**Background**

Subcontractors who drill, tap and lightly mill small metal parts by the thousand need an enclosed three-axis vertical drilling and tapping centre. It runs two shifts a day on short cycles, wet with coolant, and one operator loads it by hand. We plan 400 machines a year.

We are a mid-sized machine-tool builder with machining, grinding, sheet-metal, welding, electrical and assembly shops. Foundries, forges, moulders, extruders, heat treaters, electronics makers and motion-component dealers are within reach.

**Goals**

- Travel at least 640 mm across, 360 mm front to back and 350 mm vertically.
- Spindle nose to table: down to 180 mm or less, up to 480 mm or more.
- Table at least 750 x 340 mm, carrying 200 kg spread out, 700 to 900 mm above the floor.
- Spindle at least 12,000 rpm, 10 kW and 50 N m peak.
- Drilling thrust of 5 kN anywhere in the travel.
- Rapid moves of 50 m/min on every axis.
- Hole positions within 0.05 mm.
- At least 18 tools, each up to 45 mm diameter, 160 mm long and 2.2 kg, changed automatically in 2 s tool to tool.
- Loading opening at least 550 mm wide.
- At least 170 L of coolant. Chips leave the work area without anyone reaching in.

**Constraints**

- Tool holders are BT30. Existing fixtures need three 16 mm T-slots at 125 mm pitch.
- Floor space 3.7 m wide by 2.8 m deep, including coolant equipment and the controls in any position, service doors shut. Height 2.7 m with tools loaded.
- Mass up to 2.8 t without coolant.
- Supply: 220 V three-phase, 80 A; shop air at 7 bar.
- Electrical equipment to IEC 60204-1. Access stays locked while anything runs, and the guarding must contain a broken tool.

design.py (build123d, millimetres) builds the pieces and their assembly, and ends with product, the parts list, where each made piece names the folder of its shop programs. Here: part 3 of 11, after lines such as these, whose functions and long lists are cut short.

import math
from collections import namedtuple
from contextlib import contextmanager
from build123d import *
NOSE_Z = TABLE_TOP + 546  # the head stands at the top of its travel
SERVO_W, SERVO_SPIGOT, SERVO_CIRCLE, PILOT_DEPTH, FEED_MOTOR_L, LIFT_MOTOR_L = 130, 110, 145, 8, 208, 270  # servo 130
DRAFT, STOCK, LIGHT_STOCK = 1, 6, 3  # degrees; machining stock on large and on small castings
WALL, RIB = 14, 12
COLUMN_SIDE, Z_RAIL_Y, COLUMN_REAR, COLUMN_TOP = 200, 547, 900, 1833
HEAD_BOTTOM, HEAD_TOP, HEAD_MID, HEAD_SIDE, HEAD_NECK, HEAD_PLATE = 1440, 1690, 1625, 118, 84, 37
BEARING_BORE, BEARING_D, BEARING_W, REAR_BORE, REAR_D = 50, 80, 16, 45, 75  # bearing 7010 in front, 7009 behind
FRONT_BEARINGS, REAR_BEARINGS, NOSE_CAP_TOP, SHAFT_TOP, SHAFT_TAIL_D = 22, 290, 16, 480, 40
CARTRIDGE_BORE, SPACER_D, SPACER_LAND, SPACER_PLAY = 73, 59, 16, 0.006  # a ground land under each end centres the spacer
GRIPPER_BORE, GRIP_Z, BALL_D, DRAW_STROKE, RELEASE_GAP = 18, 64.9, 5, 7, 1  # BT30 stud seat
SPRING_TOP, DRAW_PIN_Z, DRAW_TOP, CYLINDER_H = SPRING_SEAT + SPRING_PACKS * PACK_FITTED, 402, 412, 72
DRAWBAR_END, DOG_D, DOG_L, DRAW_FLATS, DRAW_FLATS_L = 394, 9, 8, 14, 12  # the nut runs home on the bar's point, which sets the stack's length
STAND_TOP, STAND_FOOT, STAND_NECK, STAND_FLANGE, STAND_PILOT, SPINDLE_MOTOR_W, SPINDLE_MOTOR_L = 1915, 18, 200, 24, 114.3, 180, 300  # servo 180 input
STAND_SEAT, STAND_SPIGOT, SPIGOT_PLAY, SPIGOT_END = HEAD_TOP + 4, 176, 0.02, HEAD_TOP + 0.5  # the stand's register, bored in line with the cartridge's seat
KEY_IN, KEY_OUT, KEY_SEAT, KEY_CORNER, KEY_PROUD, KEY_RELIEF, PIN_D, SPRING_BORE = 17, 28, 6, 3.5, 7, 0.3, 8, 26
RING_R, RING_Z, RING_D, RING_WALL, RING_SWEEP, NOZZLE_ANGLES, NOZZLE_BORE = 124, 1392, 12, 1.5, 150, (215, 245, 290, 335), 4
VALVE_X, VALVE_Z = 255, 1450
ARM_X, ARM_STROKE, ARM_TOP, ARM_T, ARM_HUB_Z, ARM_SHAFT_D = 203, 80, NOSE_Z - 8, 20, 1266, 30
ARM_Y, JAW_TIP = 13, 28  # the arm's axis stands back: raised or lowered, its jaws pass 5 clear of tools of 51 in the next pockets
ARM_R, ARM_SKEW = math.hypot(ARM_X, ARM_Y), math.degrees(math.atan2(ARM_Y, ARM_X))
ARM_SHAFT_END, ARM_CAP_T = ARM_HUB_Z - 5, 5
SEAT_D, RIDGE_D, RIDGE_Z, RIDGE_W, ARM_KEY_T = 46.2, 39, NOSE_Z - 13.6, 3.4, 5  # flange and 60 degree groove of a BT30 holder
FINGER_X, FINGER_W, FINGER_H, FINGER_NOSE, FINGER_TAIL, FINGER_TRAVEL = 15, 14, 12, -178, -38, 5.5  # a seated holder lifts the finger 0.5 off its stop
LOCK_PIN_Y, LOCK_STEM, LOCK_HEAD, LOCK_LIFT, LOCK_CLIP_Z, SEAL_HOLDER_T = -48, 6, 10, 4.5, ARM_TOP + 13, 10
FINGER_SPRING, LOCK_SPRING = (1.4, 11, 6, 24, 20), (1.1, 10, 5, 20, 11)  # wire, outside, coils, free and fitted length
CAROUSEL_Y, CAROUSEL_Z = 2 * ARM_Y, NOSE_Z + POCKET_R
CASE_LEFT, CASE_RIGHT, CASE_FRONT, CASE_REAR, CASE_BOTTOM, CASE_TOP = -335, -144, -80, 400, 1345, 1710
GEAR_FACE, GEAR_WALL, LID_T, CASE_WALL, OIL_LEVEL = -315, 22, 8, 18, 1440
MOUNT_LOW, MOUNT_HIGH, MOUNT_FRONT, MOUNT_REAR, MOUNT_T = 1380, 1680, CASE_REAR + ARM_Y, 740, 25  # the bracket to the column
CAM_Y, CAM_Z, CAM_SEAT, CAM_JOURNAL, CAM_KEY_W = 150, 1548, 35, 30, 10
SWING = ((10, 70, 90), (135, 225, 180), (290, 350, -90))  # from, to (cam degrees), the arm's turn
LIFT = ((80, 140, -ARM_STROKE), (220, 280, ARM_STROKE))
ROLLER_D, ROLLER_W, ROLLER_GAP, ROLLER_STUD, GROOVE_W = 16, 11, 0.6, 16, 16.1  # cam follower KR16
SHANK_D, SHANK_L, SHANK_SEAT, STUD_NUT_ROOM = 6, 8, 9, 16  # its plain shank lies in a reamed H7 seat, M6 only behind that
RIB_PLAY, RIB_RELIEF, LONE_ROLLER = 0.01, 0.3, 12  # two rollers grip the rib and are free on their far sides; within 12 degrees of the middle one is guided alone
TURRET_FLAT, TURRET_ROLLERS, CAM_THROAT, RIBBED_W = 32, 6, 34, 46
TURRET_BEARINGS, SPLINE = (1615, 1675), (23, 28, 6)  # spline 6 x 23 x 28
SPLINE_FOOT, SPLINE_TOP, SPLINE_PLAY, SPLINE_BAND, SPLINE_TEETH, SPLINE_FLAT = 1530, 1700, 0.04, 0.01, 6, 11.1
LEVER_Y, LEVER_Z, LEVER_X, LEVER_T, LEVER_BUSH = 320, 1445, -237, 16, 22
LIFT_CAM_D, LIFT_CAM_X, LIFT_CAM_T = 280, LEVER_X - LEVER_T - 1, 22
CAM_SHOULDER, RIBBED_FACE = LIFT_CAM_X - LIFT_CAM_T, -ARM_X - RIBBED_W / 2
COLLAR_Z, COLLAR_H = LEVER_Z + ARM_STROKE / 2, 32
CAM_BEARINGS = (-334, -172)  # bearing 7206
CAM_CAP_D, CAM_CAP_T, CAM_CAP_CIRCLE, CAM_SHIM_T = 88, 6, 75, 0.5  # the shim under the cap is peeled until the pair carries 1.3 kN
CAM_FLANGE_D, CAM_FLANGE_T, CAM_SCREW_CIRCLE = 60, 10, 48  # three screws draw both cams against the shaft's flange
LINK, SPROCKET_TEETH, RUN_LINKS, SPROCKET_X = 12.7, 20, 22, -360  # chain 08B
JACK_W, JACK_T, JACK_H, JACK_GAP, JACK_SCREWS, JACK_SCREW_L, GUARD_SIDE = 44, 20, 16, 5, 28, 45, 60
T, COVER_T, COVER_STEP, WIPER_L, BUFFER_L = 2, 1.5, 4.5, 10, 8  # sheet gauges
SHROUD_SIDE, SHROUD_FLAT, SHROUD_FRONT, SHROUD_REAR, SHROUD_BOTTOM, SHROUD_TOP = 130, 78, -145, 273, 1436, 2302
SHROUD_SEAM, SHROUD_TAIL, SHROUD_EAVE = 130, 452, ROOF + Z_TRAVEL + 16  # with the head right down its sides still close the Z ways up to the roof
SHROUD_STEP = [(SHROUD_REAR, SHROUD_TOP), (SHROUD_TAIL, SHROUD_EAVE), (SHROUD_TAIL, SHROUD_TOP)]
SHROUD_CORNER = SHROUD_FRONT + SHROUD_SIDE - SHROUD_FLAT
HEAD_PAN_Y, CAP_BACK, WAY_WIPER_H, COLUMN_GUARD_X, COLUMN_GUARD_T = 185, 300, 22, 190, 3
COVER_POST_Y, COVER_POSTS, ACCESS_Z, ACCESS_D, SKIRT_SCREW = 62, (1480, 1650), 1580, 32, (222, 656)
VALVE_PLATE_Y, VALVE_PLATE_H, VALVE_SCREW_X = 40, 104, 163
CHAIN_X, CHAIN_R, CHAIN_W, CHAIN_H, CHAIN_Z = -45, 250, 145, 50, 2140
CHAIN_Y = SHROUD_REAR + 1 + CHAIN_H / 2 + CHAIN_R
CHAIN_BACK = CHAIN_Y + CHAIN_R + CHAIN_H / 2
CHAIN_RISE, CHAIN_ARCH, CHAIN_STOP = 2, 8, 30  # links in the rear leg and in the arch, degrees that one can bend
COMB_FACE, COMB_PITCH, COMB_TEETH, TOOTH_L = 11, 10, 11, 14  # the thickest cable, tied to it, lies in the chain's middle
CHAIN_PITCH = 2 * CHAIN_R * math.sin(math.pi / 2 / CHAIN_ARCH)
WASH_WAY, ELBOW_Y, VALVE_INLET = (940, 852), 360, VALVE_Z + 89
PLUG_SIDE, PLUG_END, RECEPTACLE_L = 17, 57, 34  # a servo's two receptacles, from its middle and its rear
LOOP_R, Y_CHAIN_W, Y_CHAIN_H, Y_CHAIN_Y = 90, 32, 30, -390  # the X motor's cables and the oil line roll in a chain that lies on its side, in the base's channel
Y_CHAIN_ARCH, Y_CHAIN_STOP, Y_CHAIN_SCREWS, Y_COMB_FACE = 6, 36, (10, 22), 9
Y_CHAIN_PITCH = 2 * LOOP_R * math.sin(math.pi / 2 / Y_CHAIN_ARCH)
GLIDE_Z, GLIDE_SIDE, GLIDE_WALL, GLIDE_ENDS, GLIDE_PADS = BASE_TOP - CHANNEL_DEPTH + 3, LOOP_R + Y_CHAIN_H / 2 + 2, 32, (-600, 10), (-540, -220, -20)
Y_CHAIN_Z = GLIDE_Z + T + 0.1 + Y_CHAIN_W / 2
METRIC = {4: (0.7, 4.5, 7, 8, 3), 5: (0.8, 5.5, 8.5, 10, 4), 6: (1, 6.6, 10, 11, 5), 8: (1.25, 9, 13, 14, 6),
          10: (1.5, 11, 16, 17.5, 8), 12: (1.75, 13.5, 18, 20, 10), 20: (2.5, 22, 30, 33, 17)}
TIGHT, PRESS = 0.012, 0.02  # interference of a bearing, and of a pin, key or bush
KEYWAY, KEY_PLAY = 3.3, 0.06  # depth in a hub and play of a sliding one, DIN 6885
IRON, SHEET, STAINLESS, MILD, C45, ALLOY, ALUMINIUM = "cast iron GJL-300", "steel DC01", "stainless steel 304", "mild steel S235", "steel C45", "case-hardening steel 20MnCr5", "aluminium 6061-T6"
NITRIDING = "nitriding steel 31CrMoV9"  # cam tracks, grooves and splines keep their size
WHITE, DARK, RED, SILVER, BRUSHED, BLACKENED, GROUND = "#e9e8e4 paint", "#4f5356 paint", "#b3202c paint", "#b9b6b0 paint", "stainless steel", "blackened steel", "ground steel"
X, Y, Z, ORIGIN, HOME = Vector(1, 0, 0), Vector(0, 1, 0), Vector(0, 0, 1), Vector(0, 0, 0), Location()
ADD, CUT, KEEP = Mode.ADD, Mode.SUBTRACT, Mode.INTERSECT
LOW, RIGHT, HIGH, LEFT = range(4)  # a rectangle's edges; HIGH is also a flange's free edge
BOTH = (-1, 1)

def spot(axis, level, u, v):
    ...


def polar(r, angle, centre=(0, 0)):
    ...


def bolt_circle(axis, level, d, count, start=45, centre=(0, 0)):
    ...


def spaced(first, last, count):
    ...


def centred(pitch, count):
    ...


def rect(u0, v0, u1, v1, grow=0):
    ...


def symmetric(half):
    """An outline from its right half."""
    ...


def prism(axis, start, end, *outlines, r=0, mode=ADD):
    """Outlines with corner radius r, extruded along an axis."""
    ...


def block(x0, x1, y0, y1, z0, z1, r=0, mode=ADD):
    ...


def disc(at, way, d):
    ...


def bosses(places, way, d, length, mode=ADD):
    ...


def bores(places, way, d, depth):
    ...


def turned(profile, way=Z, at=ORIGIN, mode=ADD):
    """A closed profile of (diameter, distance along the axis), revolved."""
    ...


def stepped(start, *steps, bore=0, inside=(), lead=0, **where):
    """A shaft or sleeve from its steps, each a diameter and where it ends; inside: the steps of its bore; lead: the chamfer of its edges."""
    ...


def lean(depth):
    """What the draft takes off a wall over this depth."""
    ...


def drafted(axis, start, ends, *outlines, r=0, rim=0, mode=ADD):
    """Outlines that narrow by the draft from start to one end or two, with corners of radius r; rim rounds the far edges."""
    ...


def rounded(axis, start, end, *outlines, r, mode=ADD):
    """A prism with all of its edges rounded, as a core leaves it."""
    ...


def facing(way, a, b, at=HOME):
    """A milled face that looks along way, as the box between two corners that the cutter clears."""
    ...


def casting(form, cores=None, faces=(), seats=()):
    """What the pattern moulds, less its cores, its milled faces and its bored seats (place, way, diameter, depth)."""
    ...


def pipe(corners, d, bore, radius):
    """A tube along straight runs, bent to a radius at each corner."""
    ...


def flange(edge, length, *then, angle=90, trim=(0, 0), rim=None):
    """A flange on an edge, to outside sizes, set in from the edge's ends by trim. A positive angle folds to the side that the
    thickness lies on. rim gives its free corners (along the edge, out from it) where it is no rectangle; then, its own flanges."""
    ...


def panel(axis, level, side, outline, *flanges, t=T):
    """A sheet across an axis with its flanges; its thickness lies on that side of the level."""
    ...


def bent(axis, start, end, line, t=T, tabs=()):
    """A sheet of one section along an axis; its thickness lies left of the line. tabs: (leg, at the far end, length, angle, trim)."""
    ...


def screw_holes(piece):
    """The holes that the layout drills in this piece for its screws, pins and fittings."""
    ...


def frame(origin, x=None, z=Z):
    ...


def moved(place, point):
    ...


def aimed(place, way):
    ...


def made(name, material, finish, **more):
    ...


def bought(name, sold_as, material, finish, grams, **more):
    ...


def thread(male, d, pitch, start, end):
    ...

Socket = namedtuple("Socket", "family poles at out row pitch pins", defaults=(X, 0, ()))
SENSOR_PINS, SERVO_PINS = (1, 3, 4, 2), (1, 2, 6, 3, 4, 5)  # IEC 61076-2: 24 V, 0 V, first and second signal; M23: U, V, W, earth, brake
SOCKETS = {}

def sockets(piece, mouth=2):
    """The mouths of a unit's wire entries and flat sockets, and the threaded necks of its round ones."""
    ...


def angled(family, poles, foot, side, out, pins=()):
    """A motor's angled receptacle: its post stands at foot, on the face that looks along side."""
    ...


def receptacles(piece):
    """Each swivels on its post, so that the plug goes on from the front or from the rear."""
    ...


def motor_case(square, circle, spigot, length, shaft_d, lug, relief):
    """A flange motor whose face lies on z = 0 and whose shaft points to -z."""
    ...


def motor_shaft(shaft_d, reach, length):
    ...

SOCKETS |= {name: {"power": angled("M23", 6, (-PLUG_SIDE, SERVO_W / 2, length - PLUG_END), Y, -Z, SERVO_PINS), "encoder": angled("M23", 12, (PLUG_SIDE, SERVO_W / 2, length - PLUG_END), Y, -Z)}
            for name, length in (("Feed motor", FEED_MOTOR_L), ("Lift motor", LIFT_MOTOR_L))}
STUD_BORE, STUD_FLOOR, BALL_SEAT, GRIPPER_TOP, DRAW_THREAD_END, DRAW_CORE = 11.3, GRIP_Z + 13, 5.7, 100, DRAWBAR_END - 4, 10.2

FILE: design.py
@made("Drawbar nut", "alloy steel 42CrMo4", BLACKENED, threads=[thread(False, 12, 1.75, (0, 0, SPRING_TOP), (0, 0, DRAW_THREAD_END))])
def make_drawbar_nut():  # jammed on the bar's point with 30 N m and thread lock; its hexagon also turns the cross hole to the shaft's slot
    with BuildPart() as nut:
        stepped(SPRING_TOP, (SPRING_BORE - 0.1, DRAW_TOP), lead=0.5, inside=[(12, DRAW_THREAD_END), (DRAW_CORE, DRAWBAR_END), (0, DRAW_TOP)])  # M12
        prism("z", DRAW_TOP, DRAW_TOP + DRAW_FLATS_L, hexagon(DRAW_FLATS))
        bores([(-SPRING_BORE / 2, 0, DRAW_PIN_Z)], X, PIN_D - PRESS, SPRING_BORE)
    return nut.part


@made("Release ring", "alloy steel 42CrMo4", BLACKENED)
def make_release_ring():
    with BuildPart() as ring:
        stepped(2 * DRAW_PIN_Z - DRAW_TOP, (62, DRAW_TOP), bore=SHAFT_TAIL_D + 0.1, lead=0.5)
        bores([(-31, 0, DRAW_PIN_Z)], X, PIN_D - PRESS, 62)
    return ring.part


RELEASE_CYLINDER = "hollow tandem air cylinder, bore 125, stroke 8, 9 kN at 6 bar, spring return"


@bought("Release cylinder", RELEASE_CYLINDER, "aluminium", "aluminium", 2400)
def make_release_cylinder():
    with BuildPart() as case:
        stepped(0, (156, CYLINDER_H))
        stepped(0, (76.1, 30 - DRAW_STROKE - RELEASE_GAP), (125.1, 44), (76.1, CYLINDER_H), mode=CUT)
        screw_holes("Release cylinder")
    return case.part


@bought("Release piston", RELEASE_CYLINDER, C45, "steel", 1500)
def make_release_piston():
    face = NOSE_Z + DRAW_TOP + RELEASE_GAP - HEAD_TOP
    with BuildPart() as piston:
        stepped(10, (76, 30), (125, 44), (76, CYLINDER_H), bore=44)
        stepped(10, (65, face), mode=CUT)
    return piston.part


SOCKETS["Piston switch"] = {"plug": Socket("M8", 4, Z * 20, Z, pins=SENSOR_PINS)}


@bought("Piston switch", "inductive proximity sensor M8 x 1, 24 V, 1.5 mm, pressure tight, M8 plug", STAINLESS, "nickel", 18, threads=[thread(True, 8, 1, (0, 0, 0), (0, 0, -14))])
def make_piston_switch():
    with BuildPart() as switch:
        stepped(-14, (8, 20))
        prism("z", 0, 4, hexagon(13))
        sockets("Piston switch")
    return switch.part


SPINDLE_BEARING = "angular contact bearing 7010, 50 x 80 x 16, 15 deg, P4"
REAR_BEARING = "angular contact bearing 7009, 45 x 75 x 16, 15 deg, P4"
CAM_BEARING = "angular contact ball bearing 7206 B, 30 x 62 x 16, open"
TURRET_BEARING = "angular contact bearing 7008, 40 x 68 x 15, 25 deg"


@bought("Cam bearing outer", CAM_BEARING, "bearing steel 100Cr6", GROUND, 95)
@bought("Turret bearing outer", TURRET_BEARING, "bearing steel 100Cr6", GROUND, 95)
@bought("Spindle bearing outer", SPINDLE_BEARING, "bearing steel 100Cr6", GROUND, 117)
@bought("Rear bearing outer", REAR_BEARING, "bearing steel 100Cr6", GROUND, 108)
def make_outer_ring(bore, d, width):
    race = (bore + d) / 2
    with BuildPart() as ring:
        stepped(0, (d, width), lead=0.6)
        stepped(0, (race + 3, width / 4), (race + 7, 3 * width / 4), (race + 3, width), mode=CUT)
    return ring.part


@bought("Cam bearing inner", CAM_BEARING, "bearing steel 100Cr6", GROUND, 105)
@bought("Turret bearing inner", TURRET_BEARING, "bearing steel 100Cr6", GROUND, 100)
@bought("Spindle bearing inner", SPINDLE_BEARING, "bearing steel 100Cr6", GROUND, 143)
@bought("Rear bearing inner", REAR_BEARING, "bearing steel 100Cr6", GROUND, 132)
def make_inner_ring(bore, d, width):
    race = (bore + d) / 2
    with BuildPart() as ring:
        stepped(0, (race - 5, width / 4 + 0.03), (race + 6.94, 3 * width / 4 - 0.03), (race - 5, width), bore=bore, lead=0.6)  # with the row of balls
    return ring.part


@made("Bearing spacer", C45, GROUND)
def make_bearing_spacer():
    with BuildPart() as spacer:
        stepped(FRONT_BEARINGS + 2 * BEARING_W, (SPACER_D, REAR_BEARINGS), bore=BEARING_BORE, lead=0.5)
    return spacer.part


@bought("Turret nut", "slotted lock nut M40 x 1.5, 58 x 10, radial screws", C45, BLACKENED, 95, threads=[thread(False, 40, 1.5, (0, 0, 0), (0, 0, 10))])
@bought("Spindle lock nut", "precision lock nut M45 x 1.5, 65 x 14, radial screws", C45, BLACKENED, 175, threads=[thread(False, REAR_BORE, 1.5, (0, 0, 0), (0, 0, 14))])
def make_lock_nut(bore, d, height):
    with BuildPart() as nut:
        stepped(0, (d - 9, 1), (d, height), bore=bore)
        bores(bolt_circle("z", 0, d, 4), Z, 6, height)
    return nut.part


@bought("Spindle coupling", "disc coupling 150 N m, 80 x 95, clamp hubs, bores 40 and 32, balanced for 15000 rpm", "aluminium and steel", "aluminium", 1100)
def make_spindle_coupling():
    with BuildPart() as coupling:
        stepped(0, (80, 36), (66, 41), (80, 54), (66, 59), (80, 95))
        stepped(0, (SHAFT_TAIL_D, 36), (46, 59), (32, 95), mode=CUT)
    return coupling.part


# Windows to the coupling, and to the cylinder's port and switches
STAND_ROOM, STAND_WINDOWS = 162, [(-40, sill, 40, STAND_TOP - 40) for sill in (STAND_TOP - 140, HEAD_TOP + STAND_FOOT + 1)]


def motor_stand_form():
    sole, top = HEAD_TOP - LIGHT_STOCK - 2, STAND_TOP + LIGHT_STOCK + 2
    with BuildPart() as form:
        drafted("y", 0, (-HEAD_SIDE, 95), rect(-HEAD_SIDE, sole, HEAD_SIDE, HEAD_TOP + STAND_FOOT + 3.5), r=3)
        prism("z", sole, top, symmetric([(0, -184), (140, -44), (140, 64), (80, 124)]), mode=KEEP)
        drafted("y", 0, (-92, 92), rect(-92, STAND_TOP - STAND_FLANGE - 2, 92, top), r=3)
        turned([(0, HEAD_TOP), (182, HEAD_TOP), (182, STAND_TOP - 10), (0, STAND_TOP - 10)])
    return form.part


def motor_stand_cores():
    with BuildPart() as core:
        stepped(HEAD_TOP - 45, (STAND_ROOM, STAND_TOP - STAND_FLANGE), (STAND_PILOT - 2 * LIGHT_STOCK, STAND_TOP + 45), lead=5)
        for s, window in zip(BOTH, STAND_WINDOWS):
            prism("y", 0, s * 95, rect(*window), r=8)
    return core.part


@made("Motor stand", IRON, DARK)
def make_motor_stand():
    with BuildPart() as stand:
        casting(motor_stand_form(), motor_stand_cores())
        block(-150, 150, -150, 150, SPIGOT_END, STAND_TOP, mode=KEEP)
        turned([(STAND_SPIGOT - SPIGOT_PLAY - 1, SPIGOT_END), (320, SPIGOT_END), (320, STAND_SEAT), *[(STAND_SPIGOT - SPIGOT_PLAY, z) for z in (STAND_SEAT, SPIGOT_END + 0.5)]], mode=CUT)
        bores([(0, 0, STAND_TOP)], -Z, STAND_PILOT, PILOT_DEPTH)
        stepped(HEAD_TOP + STAND_FOOT, (320, HEAD_TOP + STAND_FOOT + 4), bore=STAND_NECK, mode=CUT)  # seat for the screws' heads
        screw_holes("Motor stand")
    return stand.part


SPINDLE_MOTOR = "AC spindle motor 180 flange, 11.2 kW, 15000 rpm, 62 N m peak, with encoder and cooling fan"
SPINDLE_PLUGS = {"power": ("M40", 4, 50), "fan": ("M12 power", 3, -40), "encoder": ("M23", 12, 0)}
SOCKETS["Spindle motor"] = {name: angled(family, poles, (x, SPINDLE_MOTOR_W / 2, SPINDLE_MOTOR_L - PLUG_END), Y, -Z) for name, (family, poles, x) in SPINDLE_PLUGS.items()}


@bought("Spindle motor", SPINDLE_MOTOR, "aluminium and steel", "black paint", 47000)
def make_spindle_motor():
    with BuildPart() as case:
        motor_case(SPINDLE_MOTOR_W, 200, STAND_PILOT, SPINDLE_MOTOR_L, 32, 18, 22)
        stepped(SPINDLE_MOTOR_L - 5, (176, SPINDLE_MOTOR_L + 60))  # fan
        stepped(SPINDLE_MOTOR_L + 45, (164, SPINDLE_MOTOR_L + 60), bore=60, mode=CUT)
        receptacles("Spindle motor")
        screw_holes("Spindle motor")
    return case.part


@bought("Spindle motor shaft", SPINDLE_MOTOR, C45, "steel", 2700)
def make_spindle_motor_shaft():
    with BuildPart() as shaft:
        motor_shaft(32, 79, SPINDLE_MOTOR_L)
    return shaft.part


def shroud(rear, grow=0):
    """The head cover in plan, from its right rear corner round the front."""
    return symmetric([(SHROUD_SIDE + grow, rear), (SHROUD_SIDE + grow, SHROUD_CORNER - grow / 2), (SHROUD_FLAT + grow / 2, SHROUD_FRONT - grow)])

@made("Head cover", SHEET, DARK)
def make_head_cover():
    with BuildPart() as cover:
        bent("z", SHROUD_BOTTOM, SHROUD_TOP, [(-SHROUD_SIDE, SHROUD_SEAM), *shroud(SHROUD_TAIL)[-2::-1]])
        bores([(SHROUD_SIDE, ELBOW_Y, VALVE_INLET)], -X, 16.5, T)  # for the coolant elbow
        bores([(SHROUD_SIDE, COVER_POST_Y, ACCESS_Z)], -X, ACCESS_D, T)
        prism("x", 0, SHROUD_SIDE, SHROUD_STEP, mode=CUT)
        screw_holes("Head cover")
    return cover.part


@made("Head cover side", SHEET, DARK)
def make_head_cover_side():  # butt welded and ground flush, behind the cam cover
    with BuildPart() as side:
        block(-SHROUD_SIDE, T - SHROUD_SIDE, SHROUD_SEAM, SHROUD_TAIL, SHROUD_BOTTOM, SHROUD_TOP)
        prism("x", -SHROUD_SIDE, 0, SHROUD_STEP, mode=CUT)
        screw_holes("Head cover side")
    return side.part


@made("Head cap", SHEET, DARK)
def make_head_cap():
    with BuildPart() as cap:
        panel("z", SHROUD_TOP, -1, shroud(SHROUD_REAR, -T)[::-1], *[flange(e, 26, trim=(8, 8)) for e in (0, 2, 4)],
              flange(5, CAP_BACK, flange(RIGHT, 22, angle=-90, trim=(100, 0)), flange(LEFT, 22, angle=-90, trim=(0, 100)), trim=(T, T)))
        bores([p for k in range(1, 5) for p in bolt_circle("z", SHROUD_TOP, 48 * k, 6 * k)], -Z, 16, T)  # fan grille
        screw_holes("Head cap")
    return cap.part


@made("Coolant ring", STAINLESS, BRUSHED)
def make_coolant_ring():
    with BuildPart() as ring:
        start = ((RING_R, 0, RING_Z), Y)
        revolve(Face(disc(*start, RING_D), [disc(*start, RING_D - 2 * RING_WALL)]), Axis(ORIGIN, -Z), RING_SWEEP)
        bores([(*polar(RING_R, a), RING_Z) for a in NOZZLE_ANGLES], -Z, NOZZLE_BORE, RING_D)
    return ring.part


def ring_seat():
    """The ring's room in a fitting that sits on it at angle 0."""
    add(Pos(0, 0, RING_Z) * Rot(0, 0, 180) * Solid.make_torus(RING_R, RING_D / 2), mode=CUT)


@bought("Coolant nozzle", "swivel coolant nozzle with saddle clamp for 12 tube", "brass", "nickel", 35)
def make_coolant_nozzle():
    with BuildPart() as nozzle:
        block(RING_R - 9, RING_R + 9, -7, 7, RING_Z - 14, RING_Z + 9)
        stepped(RING_Z - 62, (7, RING_Z - 44), (14, RING_Z - 30), (10, RING_Z - 14), at=(RING_R, 0, 0))
        bores([(RING_R, 0, RING_Z)], -Z, NOZZLE_BORE, 62)
        ring_seat()
    return nozzle.part


@bought("Ring clamp", "tube clamp 12 on a 42 post", "aluminium", "aluminium", 30)
def make_ring_clamp():
    with BuildPart() as clamp:
        block(RING_R - 10, RING_R + 10, -9, 9, RING_Z - 10, RING_Z + 12)
        bosses([(RING_R, 0, RING_Z)], Z, 10, HEAD_BOTTOM - RING_Z)
        block(RING_R - 8, RING_R + 8, -26, 26, HEAD_BOTTOM - 3, HEAD_BOTTOM)
        ring_seat()
        screw_holes("Ring clamp")
    return clamp.part


@bought("Ring elbow", "compression elbow for 12 tube", "brass", "brass", 70)
def make_ring_elbow():
    with BuildPart() as elbow:
        block(RING_R - 10, RING_R + 12, -10, 22, RING_Z - 10, RING_Z + 10)
        stepped(RING_R + 12, (16, RING_R + 30), (21, RING_R + 44), way=X, at=(0, 10, RING_Z))
        stepped(RING_R - 4, (8, RING_R + 28), (RING_D, RING_R + 44), way=X, at=(0, 10, RING_Z), mode=CUT)
        revolve(Face(disc((RING_R, 0, RING_Z), Y, RING_D)), Axis(ORIGIN, -Z), 10, mode=CUT)
        bores([(RING_R, 0, RING_Z)], Y, 9, 16)
    return elbow.part


@bought("Ring plug", "brass sealing plug 9 with a head", "brass", "brass", 3)
def make_ring_plug():
    with BuildPart() as plug:
        stepped(-3, (RING_D - 2 * RING_WALL - 0.1, 0), (RING_D, 2))
    return plug.part


PIPE_CORNERS, PIPE_BEND = [(RING_R + 28, 10, RING_Z), (VALVE_X - 45, 10, RING_Z), (VALVE_X, 10, RING_Z + 42), (VALVE_X, 10, VALVE_Z + 14)], 24


@made("Coolant pipe", STAINLESS, BRUSHED)
def make_coolant_pipe():
    with BuildPart() as tube:
        pipe(PIPE_CORNERS, RING_D, RING_D - 2 * RING_WALL, PIPE_BEND)
    return tube.part


@bought("Coolant valve", "coolant ball valve, compression end for 12 tube, swivel elbow for 13 hose", "brass", "brass", 320)
def make_coolant_valve():
    at = (VALVE_X, 10, VALVE_Z)
    with BuildPart() as valve:
        stepped(0, (21, 24), (16, 82), (21, 100), at=at)
        block(VALVE_X - 13, VALVE_X + 12, -14, 34, VALVE_Z + 28, VALVE_Z + 76, r=3)
        bosses([(VALVE_X, 10, VALVE_Z + 52)], X, 12, 28)
        block(VALVE_X + 26, VALVE_X + 34, 4, 16, VALVE_Z + 30, VALVE_Z + 74)  # tee handle
        bosses([(VALVE_X, 10, VALVE_INLET)], Y, 19, 24)
        stepped(0, (RING_D, 14), (9, 95), at=at, mode=CUT)
        bores([(VALVE_X, 10, VALVE_INLET)], Y, 10, 24)
        screw_holes("Coolant valve")
    return valve.part


@bought("Access plug", "closed rubber grommet for a 32 hole in 2 sheet", "rubber NBR", "black rubber", 9)
def make_access_plug():
    with BuildPart() as plug:
        turned([(0, -T - 3), (ACCESS_D - 1, -T - 3), (ACCESS_D + 2.5, -T), (ACCESS_D, -T), (ACCESS_D, 0), (ACCESS_D + 6, 0), (ACCESS_D + 6, 3), (ACCESS_D, 6), (0, 6)])
    return plug.part


@made("Valve angle", SHEET, DARK)
def make_valve_angle():
    with BuildPart() as angle:
        bent("z", VALVE_Z, VALVE_Z + VALVE_PLATE_H, [(SHROUD_SIDE, COVER_POST_Y + 13), (SHROUD_SIDE, VALVE_PLATE_Y + T), (VALVE_SCREW_X + 13, VALVE_PLATE_Y + T)])
        screw_holes("Valve angle")
    return angle.part


@made("Valve bracket", SHEET, DARK)
def make_valve_bracket():
    with BuildPart() as bracket:
        bent("z", VALVE_Z, VALVE_Z + VALVE_PLATE_H, [(SHROUD_SIDE + 10, VALVE_PLATE_Y), (VALVE_X - 13 - T, VALVE_PLATE_Y), (VALVE_X - 13 - T, -16)])
        prism("y", -16, 45, rect(200, VALVE_Z + 80, VALVE_X, VALVE_Z + VALVE_PLATE_H), rect(190, VALVE_Z, VALVE_X, VALVE_Z + 22), mode=CUT)
        screw_holes("Valve bracket")
    return bracket.part


DRAG_CHAIN = f"drag chain 35 x 125 inside, R 200, {CHAIN_RISE + CHAIN_ARCH} links and two end brackets with strain relief combs"
# Its pins, from the foot of the bracket on the column to the tail of the one on the head
CHAIN_PINS = [spot("x", CHAIN_X, *p) for p in (*[(CHAIN_Y + CHAIN_R, CHAIN_Z - k * CHAIN_PITCH) for k in range(CHAIN_RISE + 1, 0, -1)],
                                               *[polar(CHAIN_R, a, (CHAIN_Y, CHAIN_Z)) for a in spaced(0, 180, CHAIN_ARCH + 1)], (CHAIN_Y - CHAIN_R, CHAIN_Z - CHAIN_PITCH))]
Y_DRAG_CHAIN = f"drag chain 22 x 22 inside, R 75, for side mounting, {2 * CHAIN_RISE + Y_CHAIN_ARCH} links and two tapped end brackets with strain relief combs"
# From the tray to the dropper's lug
Y_CHAIN_PINS = [spot("z", Y_CHAIN_Z, *p) for p in (*[(LOOP_R, Y_CHAIN_Y + k * Y_CHAIN_PITCH) for k in range(CHAIN_RISE + 1, 0, -1)],
                                                   *[polar(LOOP_R, -a, (0, Y_CHAIN_Y)) for a in spaced(0, 180, Y_CHAIN_ARCH + 1)],
                                                   *[(-LOOP_R, Y_CHAIN_Y + k * Y_CHAIN_PITCH) for k in range(1, CHAIN_RISE + 2)])]


def chain_layout(label, pins, across, slide):
    """A cable chain from the frame to a slide: its links' places, bodies and hinges, and the pin at its crown. Each half is hinged from its own end."""
    bodies, crown = ["frame", *[f"{label} {k}" for k in range(1, len(pins) - 2)], slide], len(pins) // 2
    hinges = [(bodies[k], bodies[k - s], k + (s < 0), across * s) for k in range(1, len(bodies) - 1) for s in [1 if k < crown else -1]]
    return [frame(a, across, b - a) for a, b in zip(pins, pins[1:])], bodies, hinges, crown


CHAIN_PLACES, CHAIN_BODIES, CHAIN_HINGES, CHAIN_CROWN = chain_layout("chain link", CHAIN_PINS, X, "head")
Y_CHAIN_PLACES, Y_CHAIN_BODIES, Y_CHAIN_HINGES, Y_CHAIN_CROWN = chain_layout("y chain link", Y_CHAIN_PINS, -Z, "saddle")


def chain_bend(pin, arch, rolled=0):
    """The angle at a pin once the arch has rolled so many links from the fixed end; it goes half as far as the slide."""
    radius, first = 0.5 / math.sin(math.pi / 2 / arch), pin - CHAIN_RISE - 2 - rolled
    a, b, c = (Vector(polar(radius, 180 * min(max(s / arch, 0), 1))) + Y * min(s, 0, arch - s) for s in (first, first + 1, first + 2))
    return round((b - a).get_angle(c - b), 3)


def chain_link(wide, high, pitch, wall, bar, eyes, pins):
    """Along z from its eyes to its pins, y outward."""
    side, half, inner, cheek, pin = wide / 2, high / 2, wide / 2 - wall, wall / 2 - 0.1, 1.6 * wall
    block(-side, side, -half, half, half + 3, pitch - half - 3)
    block(-inner, inner, bar - half, half - bar, 0, pitch, mode=CUT)
    for z, face, has_cheeks in ((0, side - cheek, eyes), (pitch, inner, pins)):
        for s in BOTH if has_cheeks else ():
            bosses([(s * face, 0, z)], X * s, high, cheek)
            prism("x", s * face, s * (face + cheek), rect(-half, z, half, pitch / 2))
            bosses([(s * inner, 0, z)], X * s, pin if z else pin + 0.2, wall, ADD if z else CUT)


@bought("Chain fixed end", DRAG_CHAIN, "pa6 glass filled", "black plastic", 190)
@bought("Chain link", DRAG_CHAIN, "pa6 glass filled", "black plastic", 210)
@bought("Chain moving end", DRAG_CHAIN, "pa6 glass filled", "black plastic", 190)
def make_chain_link(name, eyes=True, pins=True):
    half, tail = CHAIN_H / 2, CHAIN_PITCH * eyes
    with BuildPart() as link:
        chain_link(CHAIN_W, CHAIN_H, CHAIN_PITCH, 10, 7.5, eyes, pins)
        if eyes != pins:  # the comb that the lines are tied to
            root = tail + TOOTH_L * (pins - eyes)
            prism("y", half - 4, half + eyes, rect(-CHAIN_W / 2, root, CHAIN_W / 2, CHAIN_PITCH / 2), *[rect(s * 56, tail, s * CHAIN_W / 2, root) for s in BOTH])
            prism("y", COMB_FACE, half, rect(-55, root, 55, root + 6 * (pins - eyes)))
            prism("y", COMB_FACE, COMB_FACE + 4, *[rect(x - 3, tail, x + 3, root) for x in centred(COMB_PITCH, COMB_TEETH)])
        screw_holes(name)
    return link.part


@bought("Y chain fixed end", Y_DRAG_CHAIN, "pa6 glass filled", "black plastic", 18)
@bought("Y chain link", Y_DRAG_CHAIN, "pa6 glass filled", "black plastic", 19)
@bought("Y chain moving end", Y_DRAG_CHAIN, "pa6 glass filled", "black plastic", 17)
def make_y_chain_link(name, eyes=True, pins=True):
    face, root, way = (-Y_CHAIN_H / 2, Y_CHAIN_PITCH - 5, 1) if eyes else (GLIDE_SIDE - LOOP_R - 6, 5, -1)
    with BuildPart() as link:
        chain_link(Y_CHAIN_W, Y_CHAIN_H, Y_CHAIN_PITCH, 5, 4, eyes, pins)
        if eyes != pins:  # the tapped foot, and the comb that the lines are tied to
            prism("y", face, face + 6, rect(3 - Y_CHAIN_W / 2, root, Y_CHAIN_W / 2 - 3, Y_CHAIN_PITCH / 2 - 5 * way))
            prism("y", -way * Y_COMB_FACE, -way * (Y_COMB_FACE + 3), rect(-4, root - way, 4, root + 9 * way))
        screw_holes(name)
    return link.part


@made("Chain bracket", SHEET, DARK)
def make_chain_bracket():
    with BuildPart() as bracket:
        bent("x", CHAIN_X - CHAIN_W / 2, CHAIN_X + CHAIN_W / 2, [(CHAIN_BACK, COLUMN_TOP + 84), (CHAIN_BACK, COLUMN_TOP), (CHAIN_BACK + 50, COLUMN_TOP)], 3)
        screw_holes("Chain bracket")
    return bracket.part


# ======== Tool changer

CHANGER = Pos(0, ARM_Y, 0)  # the datum of the cam case and all that it carries
ARM_AXIS, CAROUSEL_AXIS = Vector(-ARM_X, 0, 0), Vector(0, CAROUSEL_Y, CAROUSEL_Z)
CAM_AXIS, LEVER_AXIS = Vector(0, CAM_Y, CAM_Z), Vector(0, LEVER_Y, LEVER_Z)
CHAIN_SLANT = math.degrees(math.asin((CAROUSEL_Z - CAM_Z) / (RUN_LINKS * LINK)))
DRIVE_AXIS = CAM_AXIS + spot("x", 0, *polar(RUN_LINKS * LINK, CHAIN_SLANT))
SPROCKET_D = LINK / math.sin(math.pi / SPROCKET_TEETH)


def law(moves, angle):
    """How far harmonic moves have gone at a cam angle."""
    turns, angle = divmod(angle, 360)
    return sum(rise * (turns + (1 - math.cos(math.pi * min(max((angle - a) / (b - a), 0), 1))) / 2) for a, b, rise in moves)


def on_cam(point, angle):
    """The point of the cam that lies at this place when the cam has turned by angle."""
    return CAM_AXIS + (point - CAM_AXIS).rotate(Axis.X, -angle)


def lever_tilt(angle):
    return math.degrees(math.asin((ARM_STROKE / 2 + law(LIFT, angle)) / LEVER_Y))


def on_lever(reach, x, angle=0):
    return spot("x", x, *polar(reach, 180 - lever_tilt(angle), (LEVER_Y, LEVER_Z)))


def flank(track, axis, angle, reach):
    """The side of the groove of a roller on this axis, at a reach from its middle; track gives the middle at each cam angle."""
    return track(angle) + axis.cross(track(angle + 0.01) - track(angle - 0.01)).normalized() * reach


def keyed_bore():
    bores([CAM_AXIS], -X, CAM_SEAT, 400)
    side = (CAM_KEY_W + KEY_PLAY) / 2
    block(-400, 0, CAM_Y - side, CAM_Y + side, CAM_Z, CAM_Z + CAM_SEAT / 2 + KEYWAY, mode=CUT)  # keyed hub 35


def spline_flanks(z, play):
    """Their tolerance: what they scatter is sixteen times as much at the gripper."""
    points = [Vector(s * (SPLINE[2] + play) / 2, (SPLINE[0] + SPLINE[1]) / 4, z).rotate(Axis.Z, 360 * k / SPLINE_TEETH) for k in range(SPLINE_TEETH) for s in BOTH]
    return {"features": [{"at": tidy(ARM_AXIS + p), "place": SPLINE_BAND} for p in points]}


def spline(start, end, play, mode):
    root, tip, wide = (size + play for size in SPLINE)
    with BuildSketch(Plane(ARM_AXIS + Z * start), mode=Mode.PRIVATE) as section:
        with PolarLocations(0, SPLINE_TEETH // 2):
            Rectangle(wide, 2 * tip)
        Circle(tip / 2, mode=KEEP)
        if mode == CUT:
            Circle(root / 2)
        else:  # the shaft's gaps are milled flat; it centres on its flanks
            RegularPolygon(SPLINE_FLAT, SPLINE_TEETH, major_radius=False, rotation=30)
    extrude(section.sketch, amount=end - start, dir=Z, mode=mode)


MOUNT_SEATS = [(CASE_LEFT, z, -246, z + 64) for z in (MOUNT_LOW - 4, MOUNT_HIGH - 60)]  # milled for the screws' heads


def changer_bracket_form():
    parting, web = -COLUMN_SIDE + LIGHT_STOCK + 1, -COLUMN_SIDE - MOUNT_T - 1
    with BuildPart() as form:
        drafted("x", parting, CASE_LEFT, rect(MOUNT_FRONT - LIGHT_STOCK - 3, MOUNT_LOW, MOUNT_REAR, MOUNT_HIGH), r=3)
        prism("z", MOUNT_LOW, MOUNT_HIGH, [(CASE_LEFT, MOUNT_FRONT + MOUNT_T + 5), (web - 6, MOUNT_REAR), (CASE_LEFT, MOUNT_REAR)], mode=CUT)
        bays = [rect(MOUNT_FRONT + MOUNT_T + 1.5, a, MOUNT_REAR + 30, b) for a, b in ((MOUNT_LOW - 30, 1462), (1474, 1586), (1598, MOUNT_HIGH + 30))]  # two gussets remain
        drafted("x", CASE_LEFT, web, *bays, r=8, rim=5, mode=CUT)
    return form.part


@made("Changer bracket", IRON, DARK)
def make_changer_bracket():
    with BuildPart() as bracket:
        casting(changer_bracket_form())
        block(CASE_LEFT, -COLUMN_SIDE, MOUNT_FRONT, MOUNT_REAR, MOUNT_LOW, MOUNT_HIGH, mode=KEEP)
        for x0, z0, x1, z1 in MOUNT_SEATS:
            prism("x", x0, x1, rect(MOUNT_FRONT + MOUNT_T, z0 - 10, MOUNT_FRONT + MOUNT_T + 21, z1 + 10), r=10, mode=CUT)
        screw_holes("Changer bracket")
    return bracket.part


CASE_PARTING, CASE_ROOM = CASE_LEFT - 4, (CASE_FRONT + CASE_WALL, CASE_BOTTOM + CASE_WALL, CASE_REAR - 32, CASE_TOP - CASE_WALL)
CASE_FACES = [facing(-X, (CASE_LEFT - 30, CASE_FRONT - 30, CASE_BOTTOM - 30), (CASE_LEFT, CASE_REAR + 30, CASE_TOP + 30)),
              facing(Y, (CASE_LEFT - 30, CASE_REAR, CASE_BOTTOM - 30), (CASE_RIGHT + 30, CASE_REAR + 30, CASE_TOP + 30)),
              *[facing(Z * s, (CASE_LEFT - 30, CASE_FRONT - 30, z), (CASE_RIGHT + 30, CASE_REAR + 30, z + 30 * s)) for s, z in ((-1, CASE_BOTTOM), (1, CASE_TOP))],
              facing(-X, (LEVER_X - 10, LEVER_Y - 30, LEVER_Z - 30), (LEVER_X + 2, LEVER_Y + 30, LEVER_Z + 30))]
CASE_SEATS = [(ARM_AXIS + Z * CASE_TOP, -Z, 68, CASE_TOP - TURRET_BEARINGS[0]), (ARM_AXIS + Z * CASE_TOP, -Z, 62, CASE_TOP - TURRET_BEARINGS[0] + 10),  # housing seat 7008
              (ARM_AXIS + Z * CASE_TOP, -Z, 38, CASE_TOP - CASE_BOTTOM),
              (CAM_AXIS + X * CAM_BEARINGS[1], X, 62, 16), (CAM_AXIS + X * CAM_BEARINGS[1], X, 54, 18)]  # housing seat 7206


def cam_case_form():
    stock = 2 + lean(CASE_RIGHT - CASE_PARTING)
    with BuildPart() as form:
        drafted("x", CASE_PARTING, CASE_RIGHT, rect(CASE_FRONT, CASE_BOTTOM - stock, CASE_REAR + stock, CASE_TOP + stock), r=6, rim=3)
    return form.part


def cam_case_cores():
    back = CASE_RIGHT - RIB
    with BuildPart() as core:
        rounded("x", CASE_PARTING - 30, back, rect(*CASE_ROOM), r=12)
        for d, low, high in ((70, CASE_BOTTOM, COLLAR_Z - COLLAR_H / 2 - ARM_STROKE - 3), (86, TURRET_BEARINGS[0] - 8, CASE_TOP)):  # bosses, webbed to the back wall
            stepped(low, (d, high), lead=3, at=ARM_AXIS, mode=CUT)
            block(-ARM_X, CASE_RIGHT, -22, 22, low, high, mode=CUT)
        for axis, d, face in ((CAM_AXIS, 86, CAM_BEARINGS[1]), (LEVER_AXIS, 40, LEVER_X - 2)):
            turned([(0, face), (d, face), (d + 4, back - 5), (d + 14, back), (0, back)], X, axis, CUT)
        stepped(TURRET_BEARINGS[0] - 10, (54, CASE_TOP + 20), at=ARM_AXIS)
    return core.part


@made("Cam case", IRON, DARK)
def make_cam_case():
    with BuildPart() as case:
        casting(cam_case_form(), cam_case_cores(), CASE_FACES, CASE_SEATS)
        screw_holes("Cam case")
    return case.part


def cam_case_lid_form():
    back, seat = CASE_LEFT - LID_T, CAM_BEARINGS[0]
    with BuildPart() as form:
        drafted("x", back - LIGHT_STOCK, CASE_LEFT + LIGHT_STOCK, rect(CASE_FRONT, CASE_BOTTOM, CASE_REAR, CASE_TOP), r=6)
        drafted("x", CASE_LEFT + LIGHT_STOCK, CASE_LEFT - 1, rect(*CASE_ROOM), r=12, rim=3, mode=CUT)
        turned([(0, back), (98, back), (98, CASE_LEFT - 1), (88, seat + 3), (86, seat + 16), (0, seat + 16)], X, CAM_AXIS)
    return form.part


@made("Cam case lid", IRON, DARK)
def make_cam_case_lid():  # bedded on flange sealant
    seat = CAM_BEARINGS[0]
    with BuildPart() as lid:
        casting(cam_case_lid_form())
        prism("x", CASE_LEFT - 20, CASE_LEFT - LID_T, rect(*CASE_ROOM, 50), mode=CUT)
        rim = [Wire.make_polygon([spot("x", CASE_LEFT, *p) for p in rect(*CASE_ROOM, grow)]) for grow in (50, -20)]
        extrude(Face(rim[0], rim[1:]), amount=10, dir=X, mode=CUT)
        stepped(CASE_LEFT - LID_T, (62, seat + 16), way=X, at=CAM_AXIS, mode=CUT)  # housing seat 7206
        screw_holes("Cam case lid")
    return lid.part


CAM_CAP_SEAT = CASE_LEFT - LID_T - CAM_SHIM_T


@made("Camshaft cap", C45, BLACKENED)
def make_camshaft_cap():  # its spigot sets the outer ring; it carries the lip seal
    face, seat = CAM_CAP_SEAT - CAM_CAP_T, CAM_BEARINGS[0]
    with BuildPart() as cap:
        stepped(face, (CAM_CAP_D, CAM_CAP_SEAT), (61.95, seat), lead=0.5, inside=[(42, face + 7), (36, seat - 3), (54, seat)], way=X, at=CAM_AXIS)
        screw_holes("Camshaft cap")
    return cap.part


@bought("Camshaft shim", "laminated peel shim 62.5 x 88 x 1, leaves of 0.05, fitted with flange sealant", "steel", "steel", 11)
def make_camshaft_shim():
    with BuildPart() as shim:
        stepped(CAM_CAP_SEAT, (CAM_CAP_D, CAM_CAP_SEAT + CAM_SHIM_T), bore=62.5, way=X, at=CAM_AXIS)
        screw_holes("Camshaft shim")
    return shim.part


@bought("Arm bush", "sintered bronze bush 30 x 38 x 40", "sintered bronze", "bronze", 120)
@bought("Lever bush", "oil-filled bronze bush 16 x 22 x 20", "sintered bronze", "bronze", 25)
@bought("Camshaft seal", "rotary lip seal 30 x 42 x 7", "rubber NBR", "black rubber", 10)
@bought("Arm seal", "double-lip rod seal and wiper 30 x 40 x 7", "rubber NBR", "black rubber", 8)
def make_sleeve(bore, d, length):
    with BuildPart() as sleeve:
        stepped(0, (d + 2 * PRESS, length), bore=bore)
    return sleeve.part


@made("Turret spacer", C45, "steel")
def make_turret_spacer():
    with BuildPart() as spacer:
        stepped(TURRET_BEARINGS[0] + 15, (67.9, TURRET_BEARINGS[1]), bore=61, lead=0.5, at=ARM_AXIS)
    return spacer.part


@made("Turret cap", C45, BLACKENED)
def make_turret_cap():  # clamps the outer rings of the turret's bearings
    with BuildPart() as cap:
        stepped(TURRET_BEARINGS[1] + 15, (67.9, CASE_TOP), (98, CASE_TOP + 6), lead=0.5, inside=[(61, CASE_TOP - 4), (0, CASE_TOP + 6)], at=ARM_AXIS)
        screw_holes("Turret cap")
    return cap.part


@made("Seal holder", C45, BLACKENED)
def make_seal_holder():  # its face presses the lock pins down while the arm is up
    with BuildPart() as holder:
        stepped(CASE_BOTTOM - SEAL_HOLDER_T, (112, CASE_BOTTOM), lead=0.5, inside=[(32, CASE_BOTTOM - 7), (40, CASE_BOTTOM)], at=ARM_AXIS)
        screw_holes("Seal holder")
    return holder.part


@made("Arm shaft", NITRIDING, GROUND)
def make_arm_shaft():
    with BuildPart() as shaft:
        stepped(ARM_SHAFT_END, (ARM_SHAFT_D - 0.04, COLLAR_Z + COLLAR_H / 2), (SPLINE[0] - 1, SPLINE_FOOT + 5), lead=1, at=ARM_AXIS)
        spline(SPLINE_FOOT, SPLINE_TOP, -SPLINE_PLAY, ADD)
        bores([(-ARM_X - 20, 0, COLLAR_Z)], X, PIN_D, 40)
        screw_holes("Arm shaft")
    return shaft.part


@made("Lift collar", NITRIDING, GROUND)
def make_lift_collar():
    with BuildPart() as collar:
        stepped(-COLLAR_H / 2, (66, -GROOVE_W / 2), (42, GROOVE_W / 2), (66, COLLAR_H / 2), bore=ARM_SHAFT_D, lead=0.5, at=ARM_AXIS + Z * COLLAR_Z)
        bores([(-ARM_X - 25, 0, COLLAR_Z)], X, PIN_D, 50)
    return collar.part


TURRET_NUT_Z = TURRET_BEARINGS[1] + 15
TURRET_SEATS = [frame(p, z=p - ARM_AXIS - Z * CAM_Z) for p in bolt_circle("z", CAM_Z, 2 * TURRET_FLAT, TURRET_ROLLERS, 0, (-ARM_X, 0))]
LEVER_SEATS = [frame(on_lever(LEVER_Y, LEVER_X), z=X), frame(on_lever(LEVER_Y - CAM_Y, LEVER_X - LEVER_T), z=-X)]


@made("Turret", ALLOY, GROUND, threads=[thread(True, 40, 1.5, (-ARM_X, 0, TURRET_NUT_Z + 1), (-ARM_X, 0, TURRET_NUT_Z + 11))])
def make_turret():
    with BuildPart() as turret:
        stepped(CAM_Z - 12, (2 * CAM_THROAT - 2, CAM_Z + 12), (47, TURRET_BEARINGS[0]), (39, TURRET_BEARINGS[0] + 3), (40 + TIGHT, TURRET_NUT_Z - 2),
                (37.6, TURRET_NUT_Z + 1), (40, TURRET_NUT_Z + 11), lead=1, at=ARM_AXIS)
        spline(CAM_Z - 12, CAM_Z + 48, 0, CUT)
        stepped(CAM_Z + 48, (29, CASE_TOP), at=ARM_AXIS, mode=CUT)
        for seat in TURRET_SEATS:
            bores([seat.position], aimed(seat, Z), 40, 2)
            bores([seat.position], aimed(seat, -Z), SHANK_D, ROLLER_STUD + 2)  # KR16 seat: 6 H7 for the shank, then M6
    return turret.part


def rib_grooves():
    """For each pass of a turret roller through the ribbed cam, the room that it sweeps."""
    for start in range(-720, 720, 360 // TURRET_ROLLERS):
        def track(r):
            return lambda a: on_cam(spot("z", CAM_Z, *polar(r, start + law(SWING, a), (-ARM_X, 0))), a)

        root, _, tip = tracks = [track(r) for r in spaced(TURRET_FLAT - 1, TURRET_FLAT + ROLLER_W + 2, 3)]

        def section(a):
            reach = lambda s: ROLLER_D / 2 + RIB_PLAY + RIB_RELIEF * math.tanh(max(s * (90 - start - law(SWING, a)) / LONE_ROLLER - 1, 0) ** 2)
            left, right = ([flank(middle, tip(a) - root(a), a, s * reach(s)) for middle in tracks] for s in BOTH)
            return Wire([Edge.make_spline(left), Edge.make_line(left[-1], right[-1]), Edge.make_spline(right[::-1]), Edge.make_line(right[0], left[0])])

        engaged = [a for a in range(-1, 720) if abs(start + law(SWING, a) - 90) < 58]
        for first in [a for a in engaged if 0 <= a < 360 and a - 1 not in engaged]:
            last = min(a for a in engaged if a >= first and a + 1 not in engaged)
            yield Solid.make_loft([section(a) for a in range(first - 1, last + 2)])


def ribbed_cam_blank():
    rim = CAM_Y - math.sqrt(CAM_THROAT ** 2 - (RIBBED_W / 2) ** 2)
    with BuildPart() as blank:
        stepped(-ARM_X - RIBBED_W / 2, (2 * rim - 4, -ARM_X + RIBBED_W / 2), (40, CAM_BEARINGS[1]), bore=CAM_SEAT, way=X, at=CAM_AXIS)
    return blank.part


@made("Ribbed cam", NITRIDING, GROUND)
def make_ribbed_cam():
    with BuildPart() as cam:
        add(ribbed_cam_blank())
        revolve(Face(disc(ARM_AXIS + Z * CAM_Z, Z, 2 * CAM_THROAT)), Axis(CAM_AXIS, X), mode=CUT)
        for groove in rib_grooves():
            add(groove, mode=CUT)
        keyed_bore()
        screw_holes("Ribbed cam")
    return cam.part


PULLER_HOLES = bolt_circle("x", LIFT_CAM_X, 96, 2, 0, (CAM_Y, CAM_Z))


@made("Lift cam", NITRIDING, GROUND)
def make_lift_cam():
    def track(a):
        return on_cam(on_lever(LEVER_Y - CAM_Y, LIFT_CAM_X, a), a)

    sides = sorted((Wire(Edge.make_spline([flank(track, X, a, s * GROOVE_W / 2) for a in range(0, 360, 2)], periodic=True)) for s in BOTH), key=lambda w: -w.length)
    with BuildPart() as cam:
        stepped(LIFT_CAM_X - LIFT_CAM_T, (LIFT_CAM_D, LIFT_CAM_X), (60, -ARM_X - RIBBED_W / 2), way=X, at=CAM_AXIS)
        extrude(Face(sides[0], sides[1:]), amount=ROLLER_W + 1, dir=-X, mode=CUT)
        bores(PULLER_HOLES, -X, METRIC[8][1], LIFT_CAM_T)
        keyed_bore()
        screw_holes("Lift cam")
    return cam.part


# Keys on the camshaft: middle along it, floor of the keyway from its axis, width, height, length
CAM_KEYS = {"Cam key": (-226, CAM_SEAT / 2 - 5, CAM_KEY_W, 8, 80), "Sprocket key": (SPROCKET_X - 10, CAM_JOURNAL / 2 - 4, 8, 7, 25)}


def key_shape(x, floor, wide, high, length, mode):
    with BuildSketch(Plane((x, CAM_Y, CAM_Z + floor)), mode=Mode.PRIVATE) as outline:
        SlotOverall(length, wide - PRESS * (mode == CUT))
    extrude(outline.sketch, amount=high, dir=Z, mode=mode)


@made("Camshaft", C45, GROUND)
def make_camshaft():
    left, right = CAM_BEARINGS
    with BuildPart() as shaft:
        stepped(SPROCKET_X - 26, (CAM_JOURNAL, left), (CAM_JOURNAL + TIGHT, left + 16), (37, CAM_SHOULDER - CAM_FLANGE_T), (CAM_FLANGE_D, CAM_SHOULDER), (CAM_SEAT - 0.02, right - 1),
                (CAM_JOURNAL + TIGHT, right + 16), lead=0.8, way=X, at=CAM_AXIS)
        for key in CAM_KEYS.values():
            key_shape(*key, CUT)
        screw_holes("Camshaft")
    return shaft.part


@bought("Cam key", "round-ended parallel key 10 x 8 x 80", C45, "steel", 49)
@bought("Sprocket key", "round-ended parallel key 8 x 7 x 25", C45, "steel", 10)
def make_key(name):
    with BuildPart() as key:
        key_shape(*CAM_KEYS[name], ADD)
    return key.part


@made("Lift lever", C45, BLACKENED)
def make_lift_lever():
    back, tip = LEVER_X - LEVER_T, on_lever(LEVER_Y, 0)
    with BuildPart() as lever:
        prism("x", back, LEVER_X, [(LEVER_Y + 24, LEVER_Z - 27), (LEVER_Y + 24, LEVER_Z + 21), (tip.Y - 13, tip.Z + 14), (tip.Y - 13, tip.Z - 11)], r=10)
        bores([LEVER_AXIS + X * back], X, LEVER_BUSH, LEVER_T)
        for seat in LEVER_SEATS:
            bores([seat.position], aimed(seat, -Z), SHANK_D, SHANK_SEAT)  # KR16 seat, 6 H7
            bores([moved(seat, -Z * SHANK_SEAT)], aimed(seat, -Z), STUD_NUT_ROOM, LEVER_T - SHANK_SEAT)
    return lever.part


@bought("Lever pin", "hardened shoulder screw 16 x 20, M12", "alloy steel", BLACKENED, 80, threads=[thread(True, 12, 1.75, (0, 0, 0), (0, 0, -18))])
def make_lever_pin():
    with BuildPart() as pin:
        stepped(-18, (12, 0), (15.96, 20.2), (24, 31.2))
        prism("z", 25, 32, hexagon(8), mode=CUT)
    return pin.part

@bought("Cam roller", "needle cam follower KR16, 16 x 11, shank 6 h7, stud M6 with thread lock", "bearing steel", GROUND, 19, threads=[thread(True, SHANK_D, 1, (0, 0, -SHANK_L), (0, 0, -ROLLER_STUD))])
def make_cam_roller():
    with BuildPart() as roller:
        stepped(-ROLLER_STUD, (SHANK_D, 0), (12, ROLLER_GAP), (ROLLER_D, ROLLER_GAP + ROLLER_W))
        prism("z", ROLLER_W - 2, ROLLER_W + 1, hexagon(4), mode=CUT)
    return roller.part


@bought("Sprocket", "sprocket 08B-1, 20 teeth, with taper clamp bush, bore 30, keyway 8", C45, BLACKENED, 560)
@bought("Drive sprocket", "sprocket 08B-1, 20 teeth, with taper clamp bush, bore 25, keyway 8", C45, BLACKENED, 605)
def make_sprocket(bore):
    seat = 8.7
    with BuildPart() as sprocket:
        stepped(-24.4, (60, -3.6), (SPROCKET_D + 5, 3.6), bore=bore, way=X)
        bores(bolt_circle("x", -3.6, SPROCKET_D, SPROCKET_TEETH, CHAIN_SLANT), X, seat, 7.2)
        gaps = [[polar(SPROCKET_D / 2 + dr, a + da) for dr, da in ((-1.6, -5.9), (3.5, -7.6), (3.5, 7.6), (-1.6, 5.9))] for a in spaced(CHAIN_SLANT, CHAIN_SLANT + 360, SPROCKET_TEETH + 1)[1:]]
        prism("x", -3.6, 3.6, *gaps, mode=CUT)
        block(-25, 4, -4, 4, 0, bore / 2 + KEYWAY, mode=CUT)  # keyed hub 25 or 30
    return sprocket.part


@bought("Cam chain", f"endless roller chain 08B-1, {2 * RUN_LINKS + SPROCKET_TEETH} links", "steel", "grey steel", 570)
def make_cam_chain():
    run, wrap = RUN_LINKS * LINK, SPROCKET_TEETH // 2
    half = [(k * LINK - run / 2, SPROCKET_D / 2) for k in range(RUN_LINKS)] + [polar(SPROCKET_D / 2, 90 - 180 * k / wrap, (run / 2, 0)) for k in range(wrap)]
    with BuildPart() as chain:
        with BuildSketch(Plane.XY.offset(3.9), Plane.XY.offset(-7.2)):
            SlotCenterToCenter(run, SPROCKET_D + 11.8)
            SlotCenterToCenter(run, SPROCKET_D - 11.8, mode=CUT)
        extrude(amount=3.3)
        bosses([(s * u, s * v, -3.9) for u, v in half for s in BOTH], Z, 8.5, 7.8)
    return chain.part


@made("Chain guard", SHEET, DARK)
def make_chain_guard():
    side, run, depth = GUARD_SIDE, RUN_LINKS * LINK, 58
    with BuildPart() as guard:
        panel("z", depth, -1, rect(-side, -side, run + side, side), flange(LOW, depth - COVER_T, flange(HIGH, 20, angle=-90, trim=(260, 0)), trim=CORNER),
              flange(HIGH, depth - COVER_T, flange(HIGH, 20, angle=-90, trim=(0, 260)), trim=CORNER), *[flange(e, depth - 6, trim=CORNER) for e in (LEFT, RIGHT)], t=COVER_T)
        screw_holes("Chain guard")
    return guard.part


@made("Arm hub", C45, BLACKENED)
def make_arm_hub():
    with BuildPart() as hub:
        stepped(ARM_HUB_Z, (80, ARM_TOP - ARM_T), lead=0.5, inside=[(55, ARM_HUB_Z + 22), (ARM_SHAFT_D, ARM_TOP - ARM_T)], at=ARM_AXIS)  # locking hub 30
        screw_holes("Arm hub")
    return hub.part


@made("Arm cap", C45, BLACKENED)
def make_arm_cap():  # keeps the arm on its shaft and chips out of the locking ring
    with BuildPart() as cap:
        stepped(ARM_SHAFT_END - ARM_CAP_T, (80, ARM_HUB_Z), lead=0.5, inside=[(0, ARM_SHAFT_END), (55, ARM_HUB_Z)], at=ARM_AXIS)
        screw_holes("Arm cap")
    return cap.part


@bought("Arm locking ring", "keyless cone clamp (locking assembly) 30 x 55, 400 N m", C45, "steel", 290)
def make_arm_locking_ring():
    with BuildPart() as ring:
        stepped(2, (55, 22), bore=ARM_SHAFT_D - 0.04)
        bosses(bolt_circle("z", 2, 42.5, 8), -Z, 10, 6)
    return ring.part


ARM_SHOULDER, SLOT_END = FINGER_NOSE + 5, FINGER_TAIL + FINGER_SPRING[4]
ARM_HALF = [(-42, -20), (-26, -70), (-26, 70 - ARM_R), (-42, 30 - ARM_R), (-42, -14 - ARM_R), (-20, -JAW_TIP - ARM_R), (6, -JAW_TIP - ARM_R), (6, ARM_SHOULDER), (28, ARM_SHOULDER), (28, -70), (42, -20)]
ARM_OUTLINE = [*ARM_HALF, *[(-u, -v) for u, v in ARM_HALF]]
RIDGE_FLANK = (SEAT_D - RIDGE_D) / 2 * math.tan(math.radians(30))
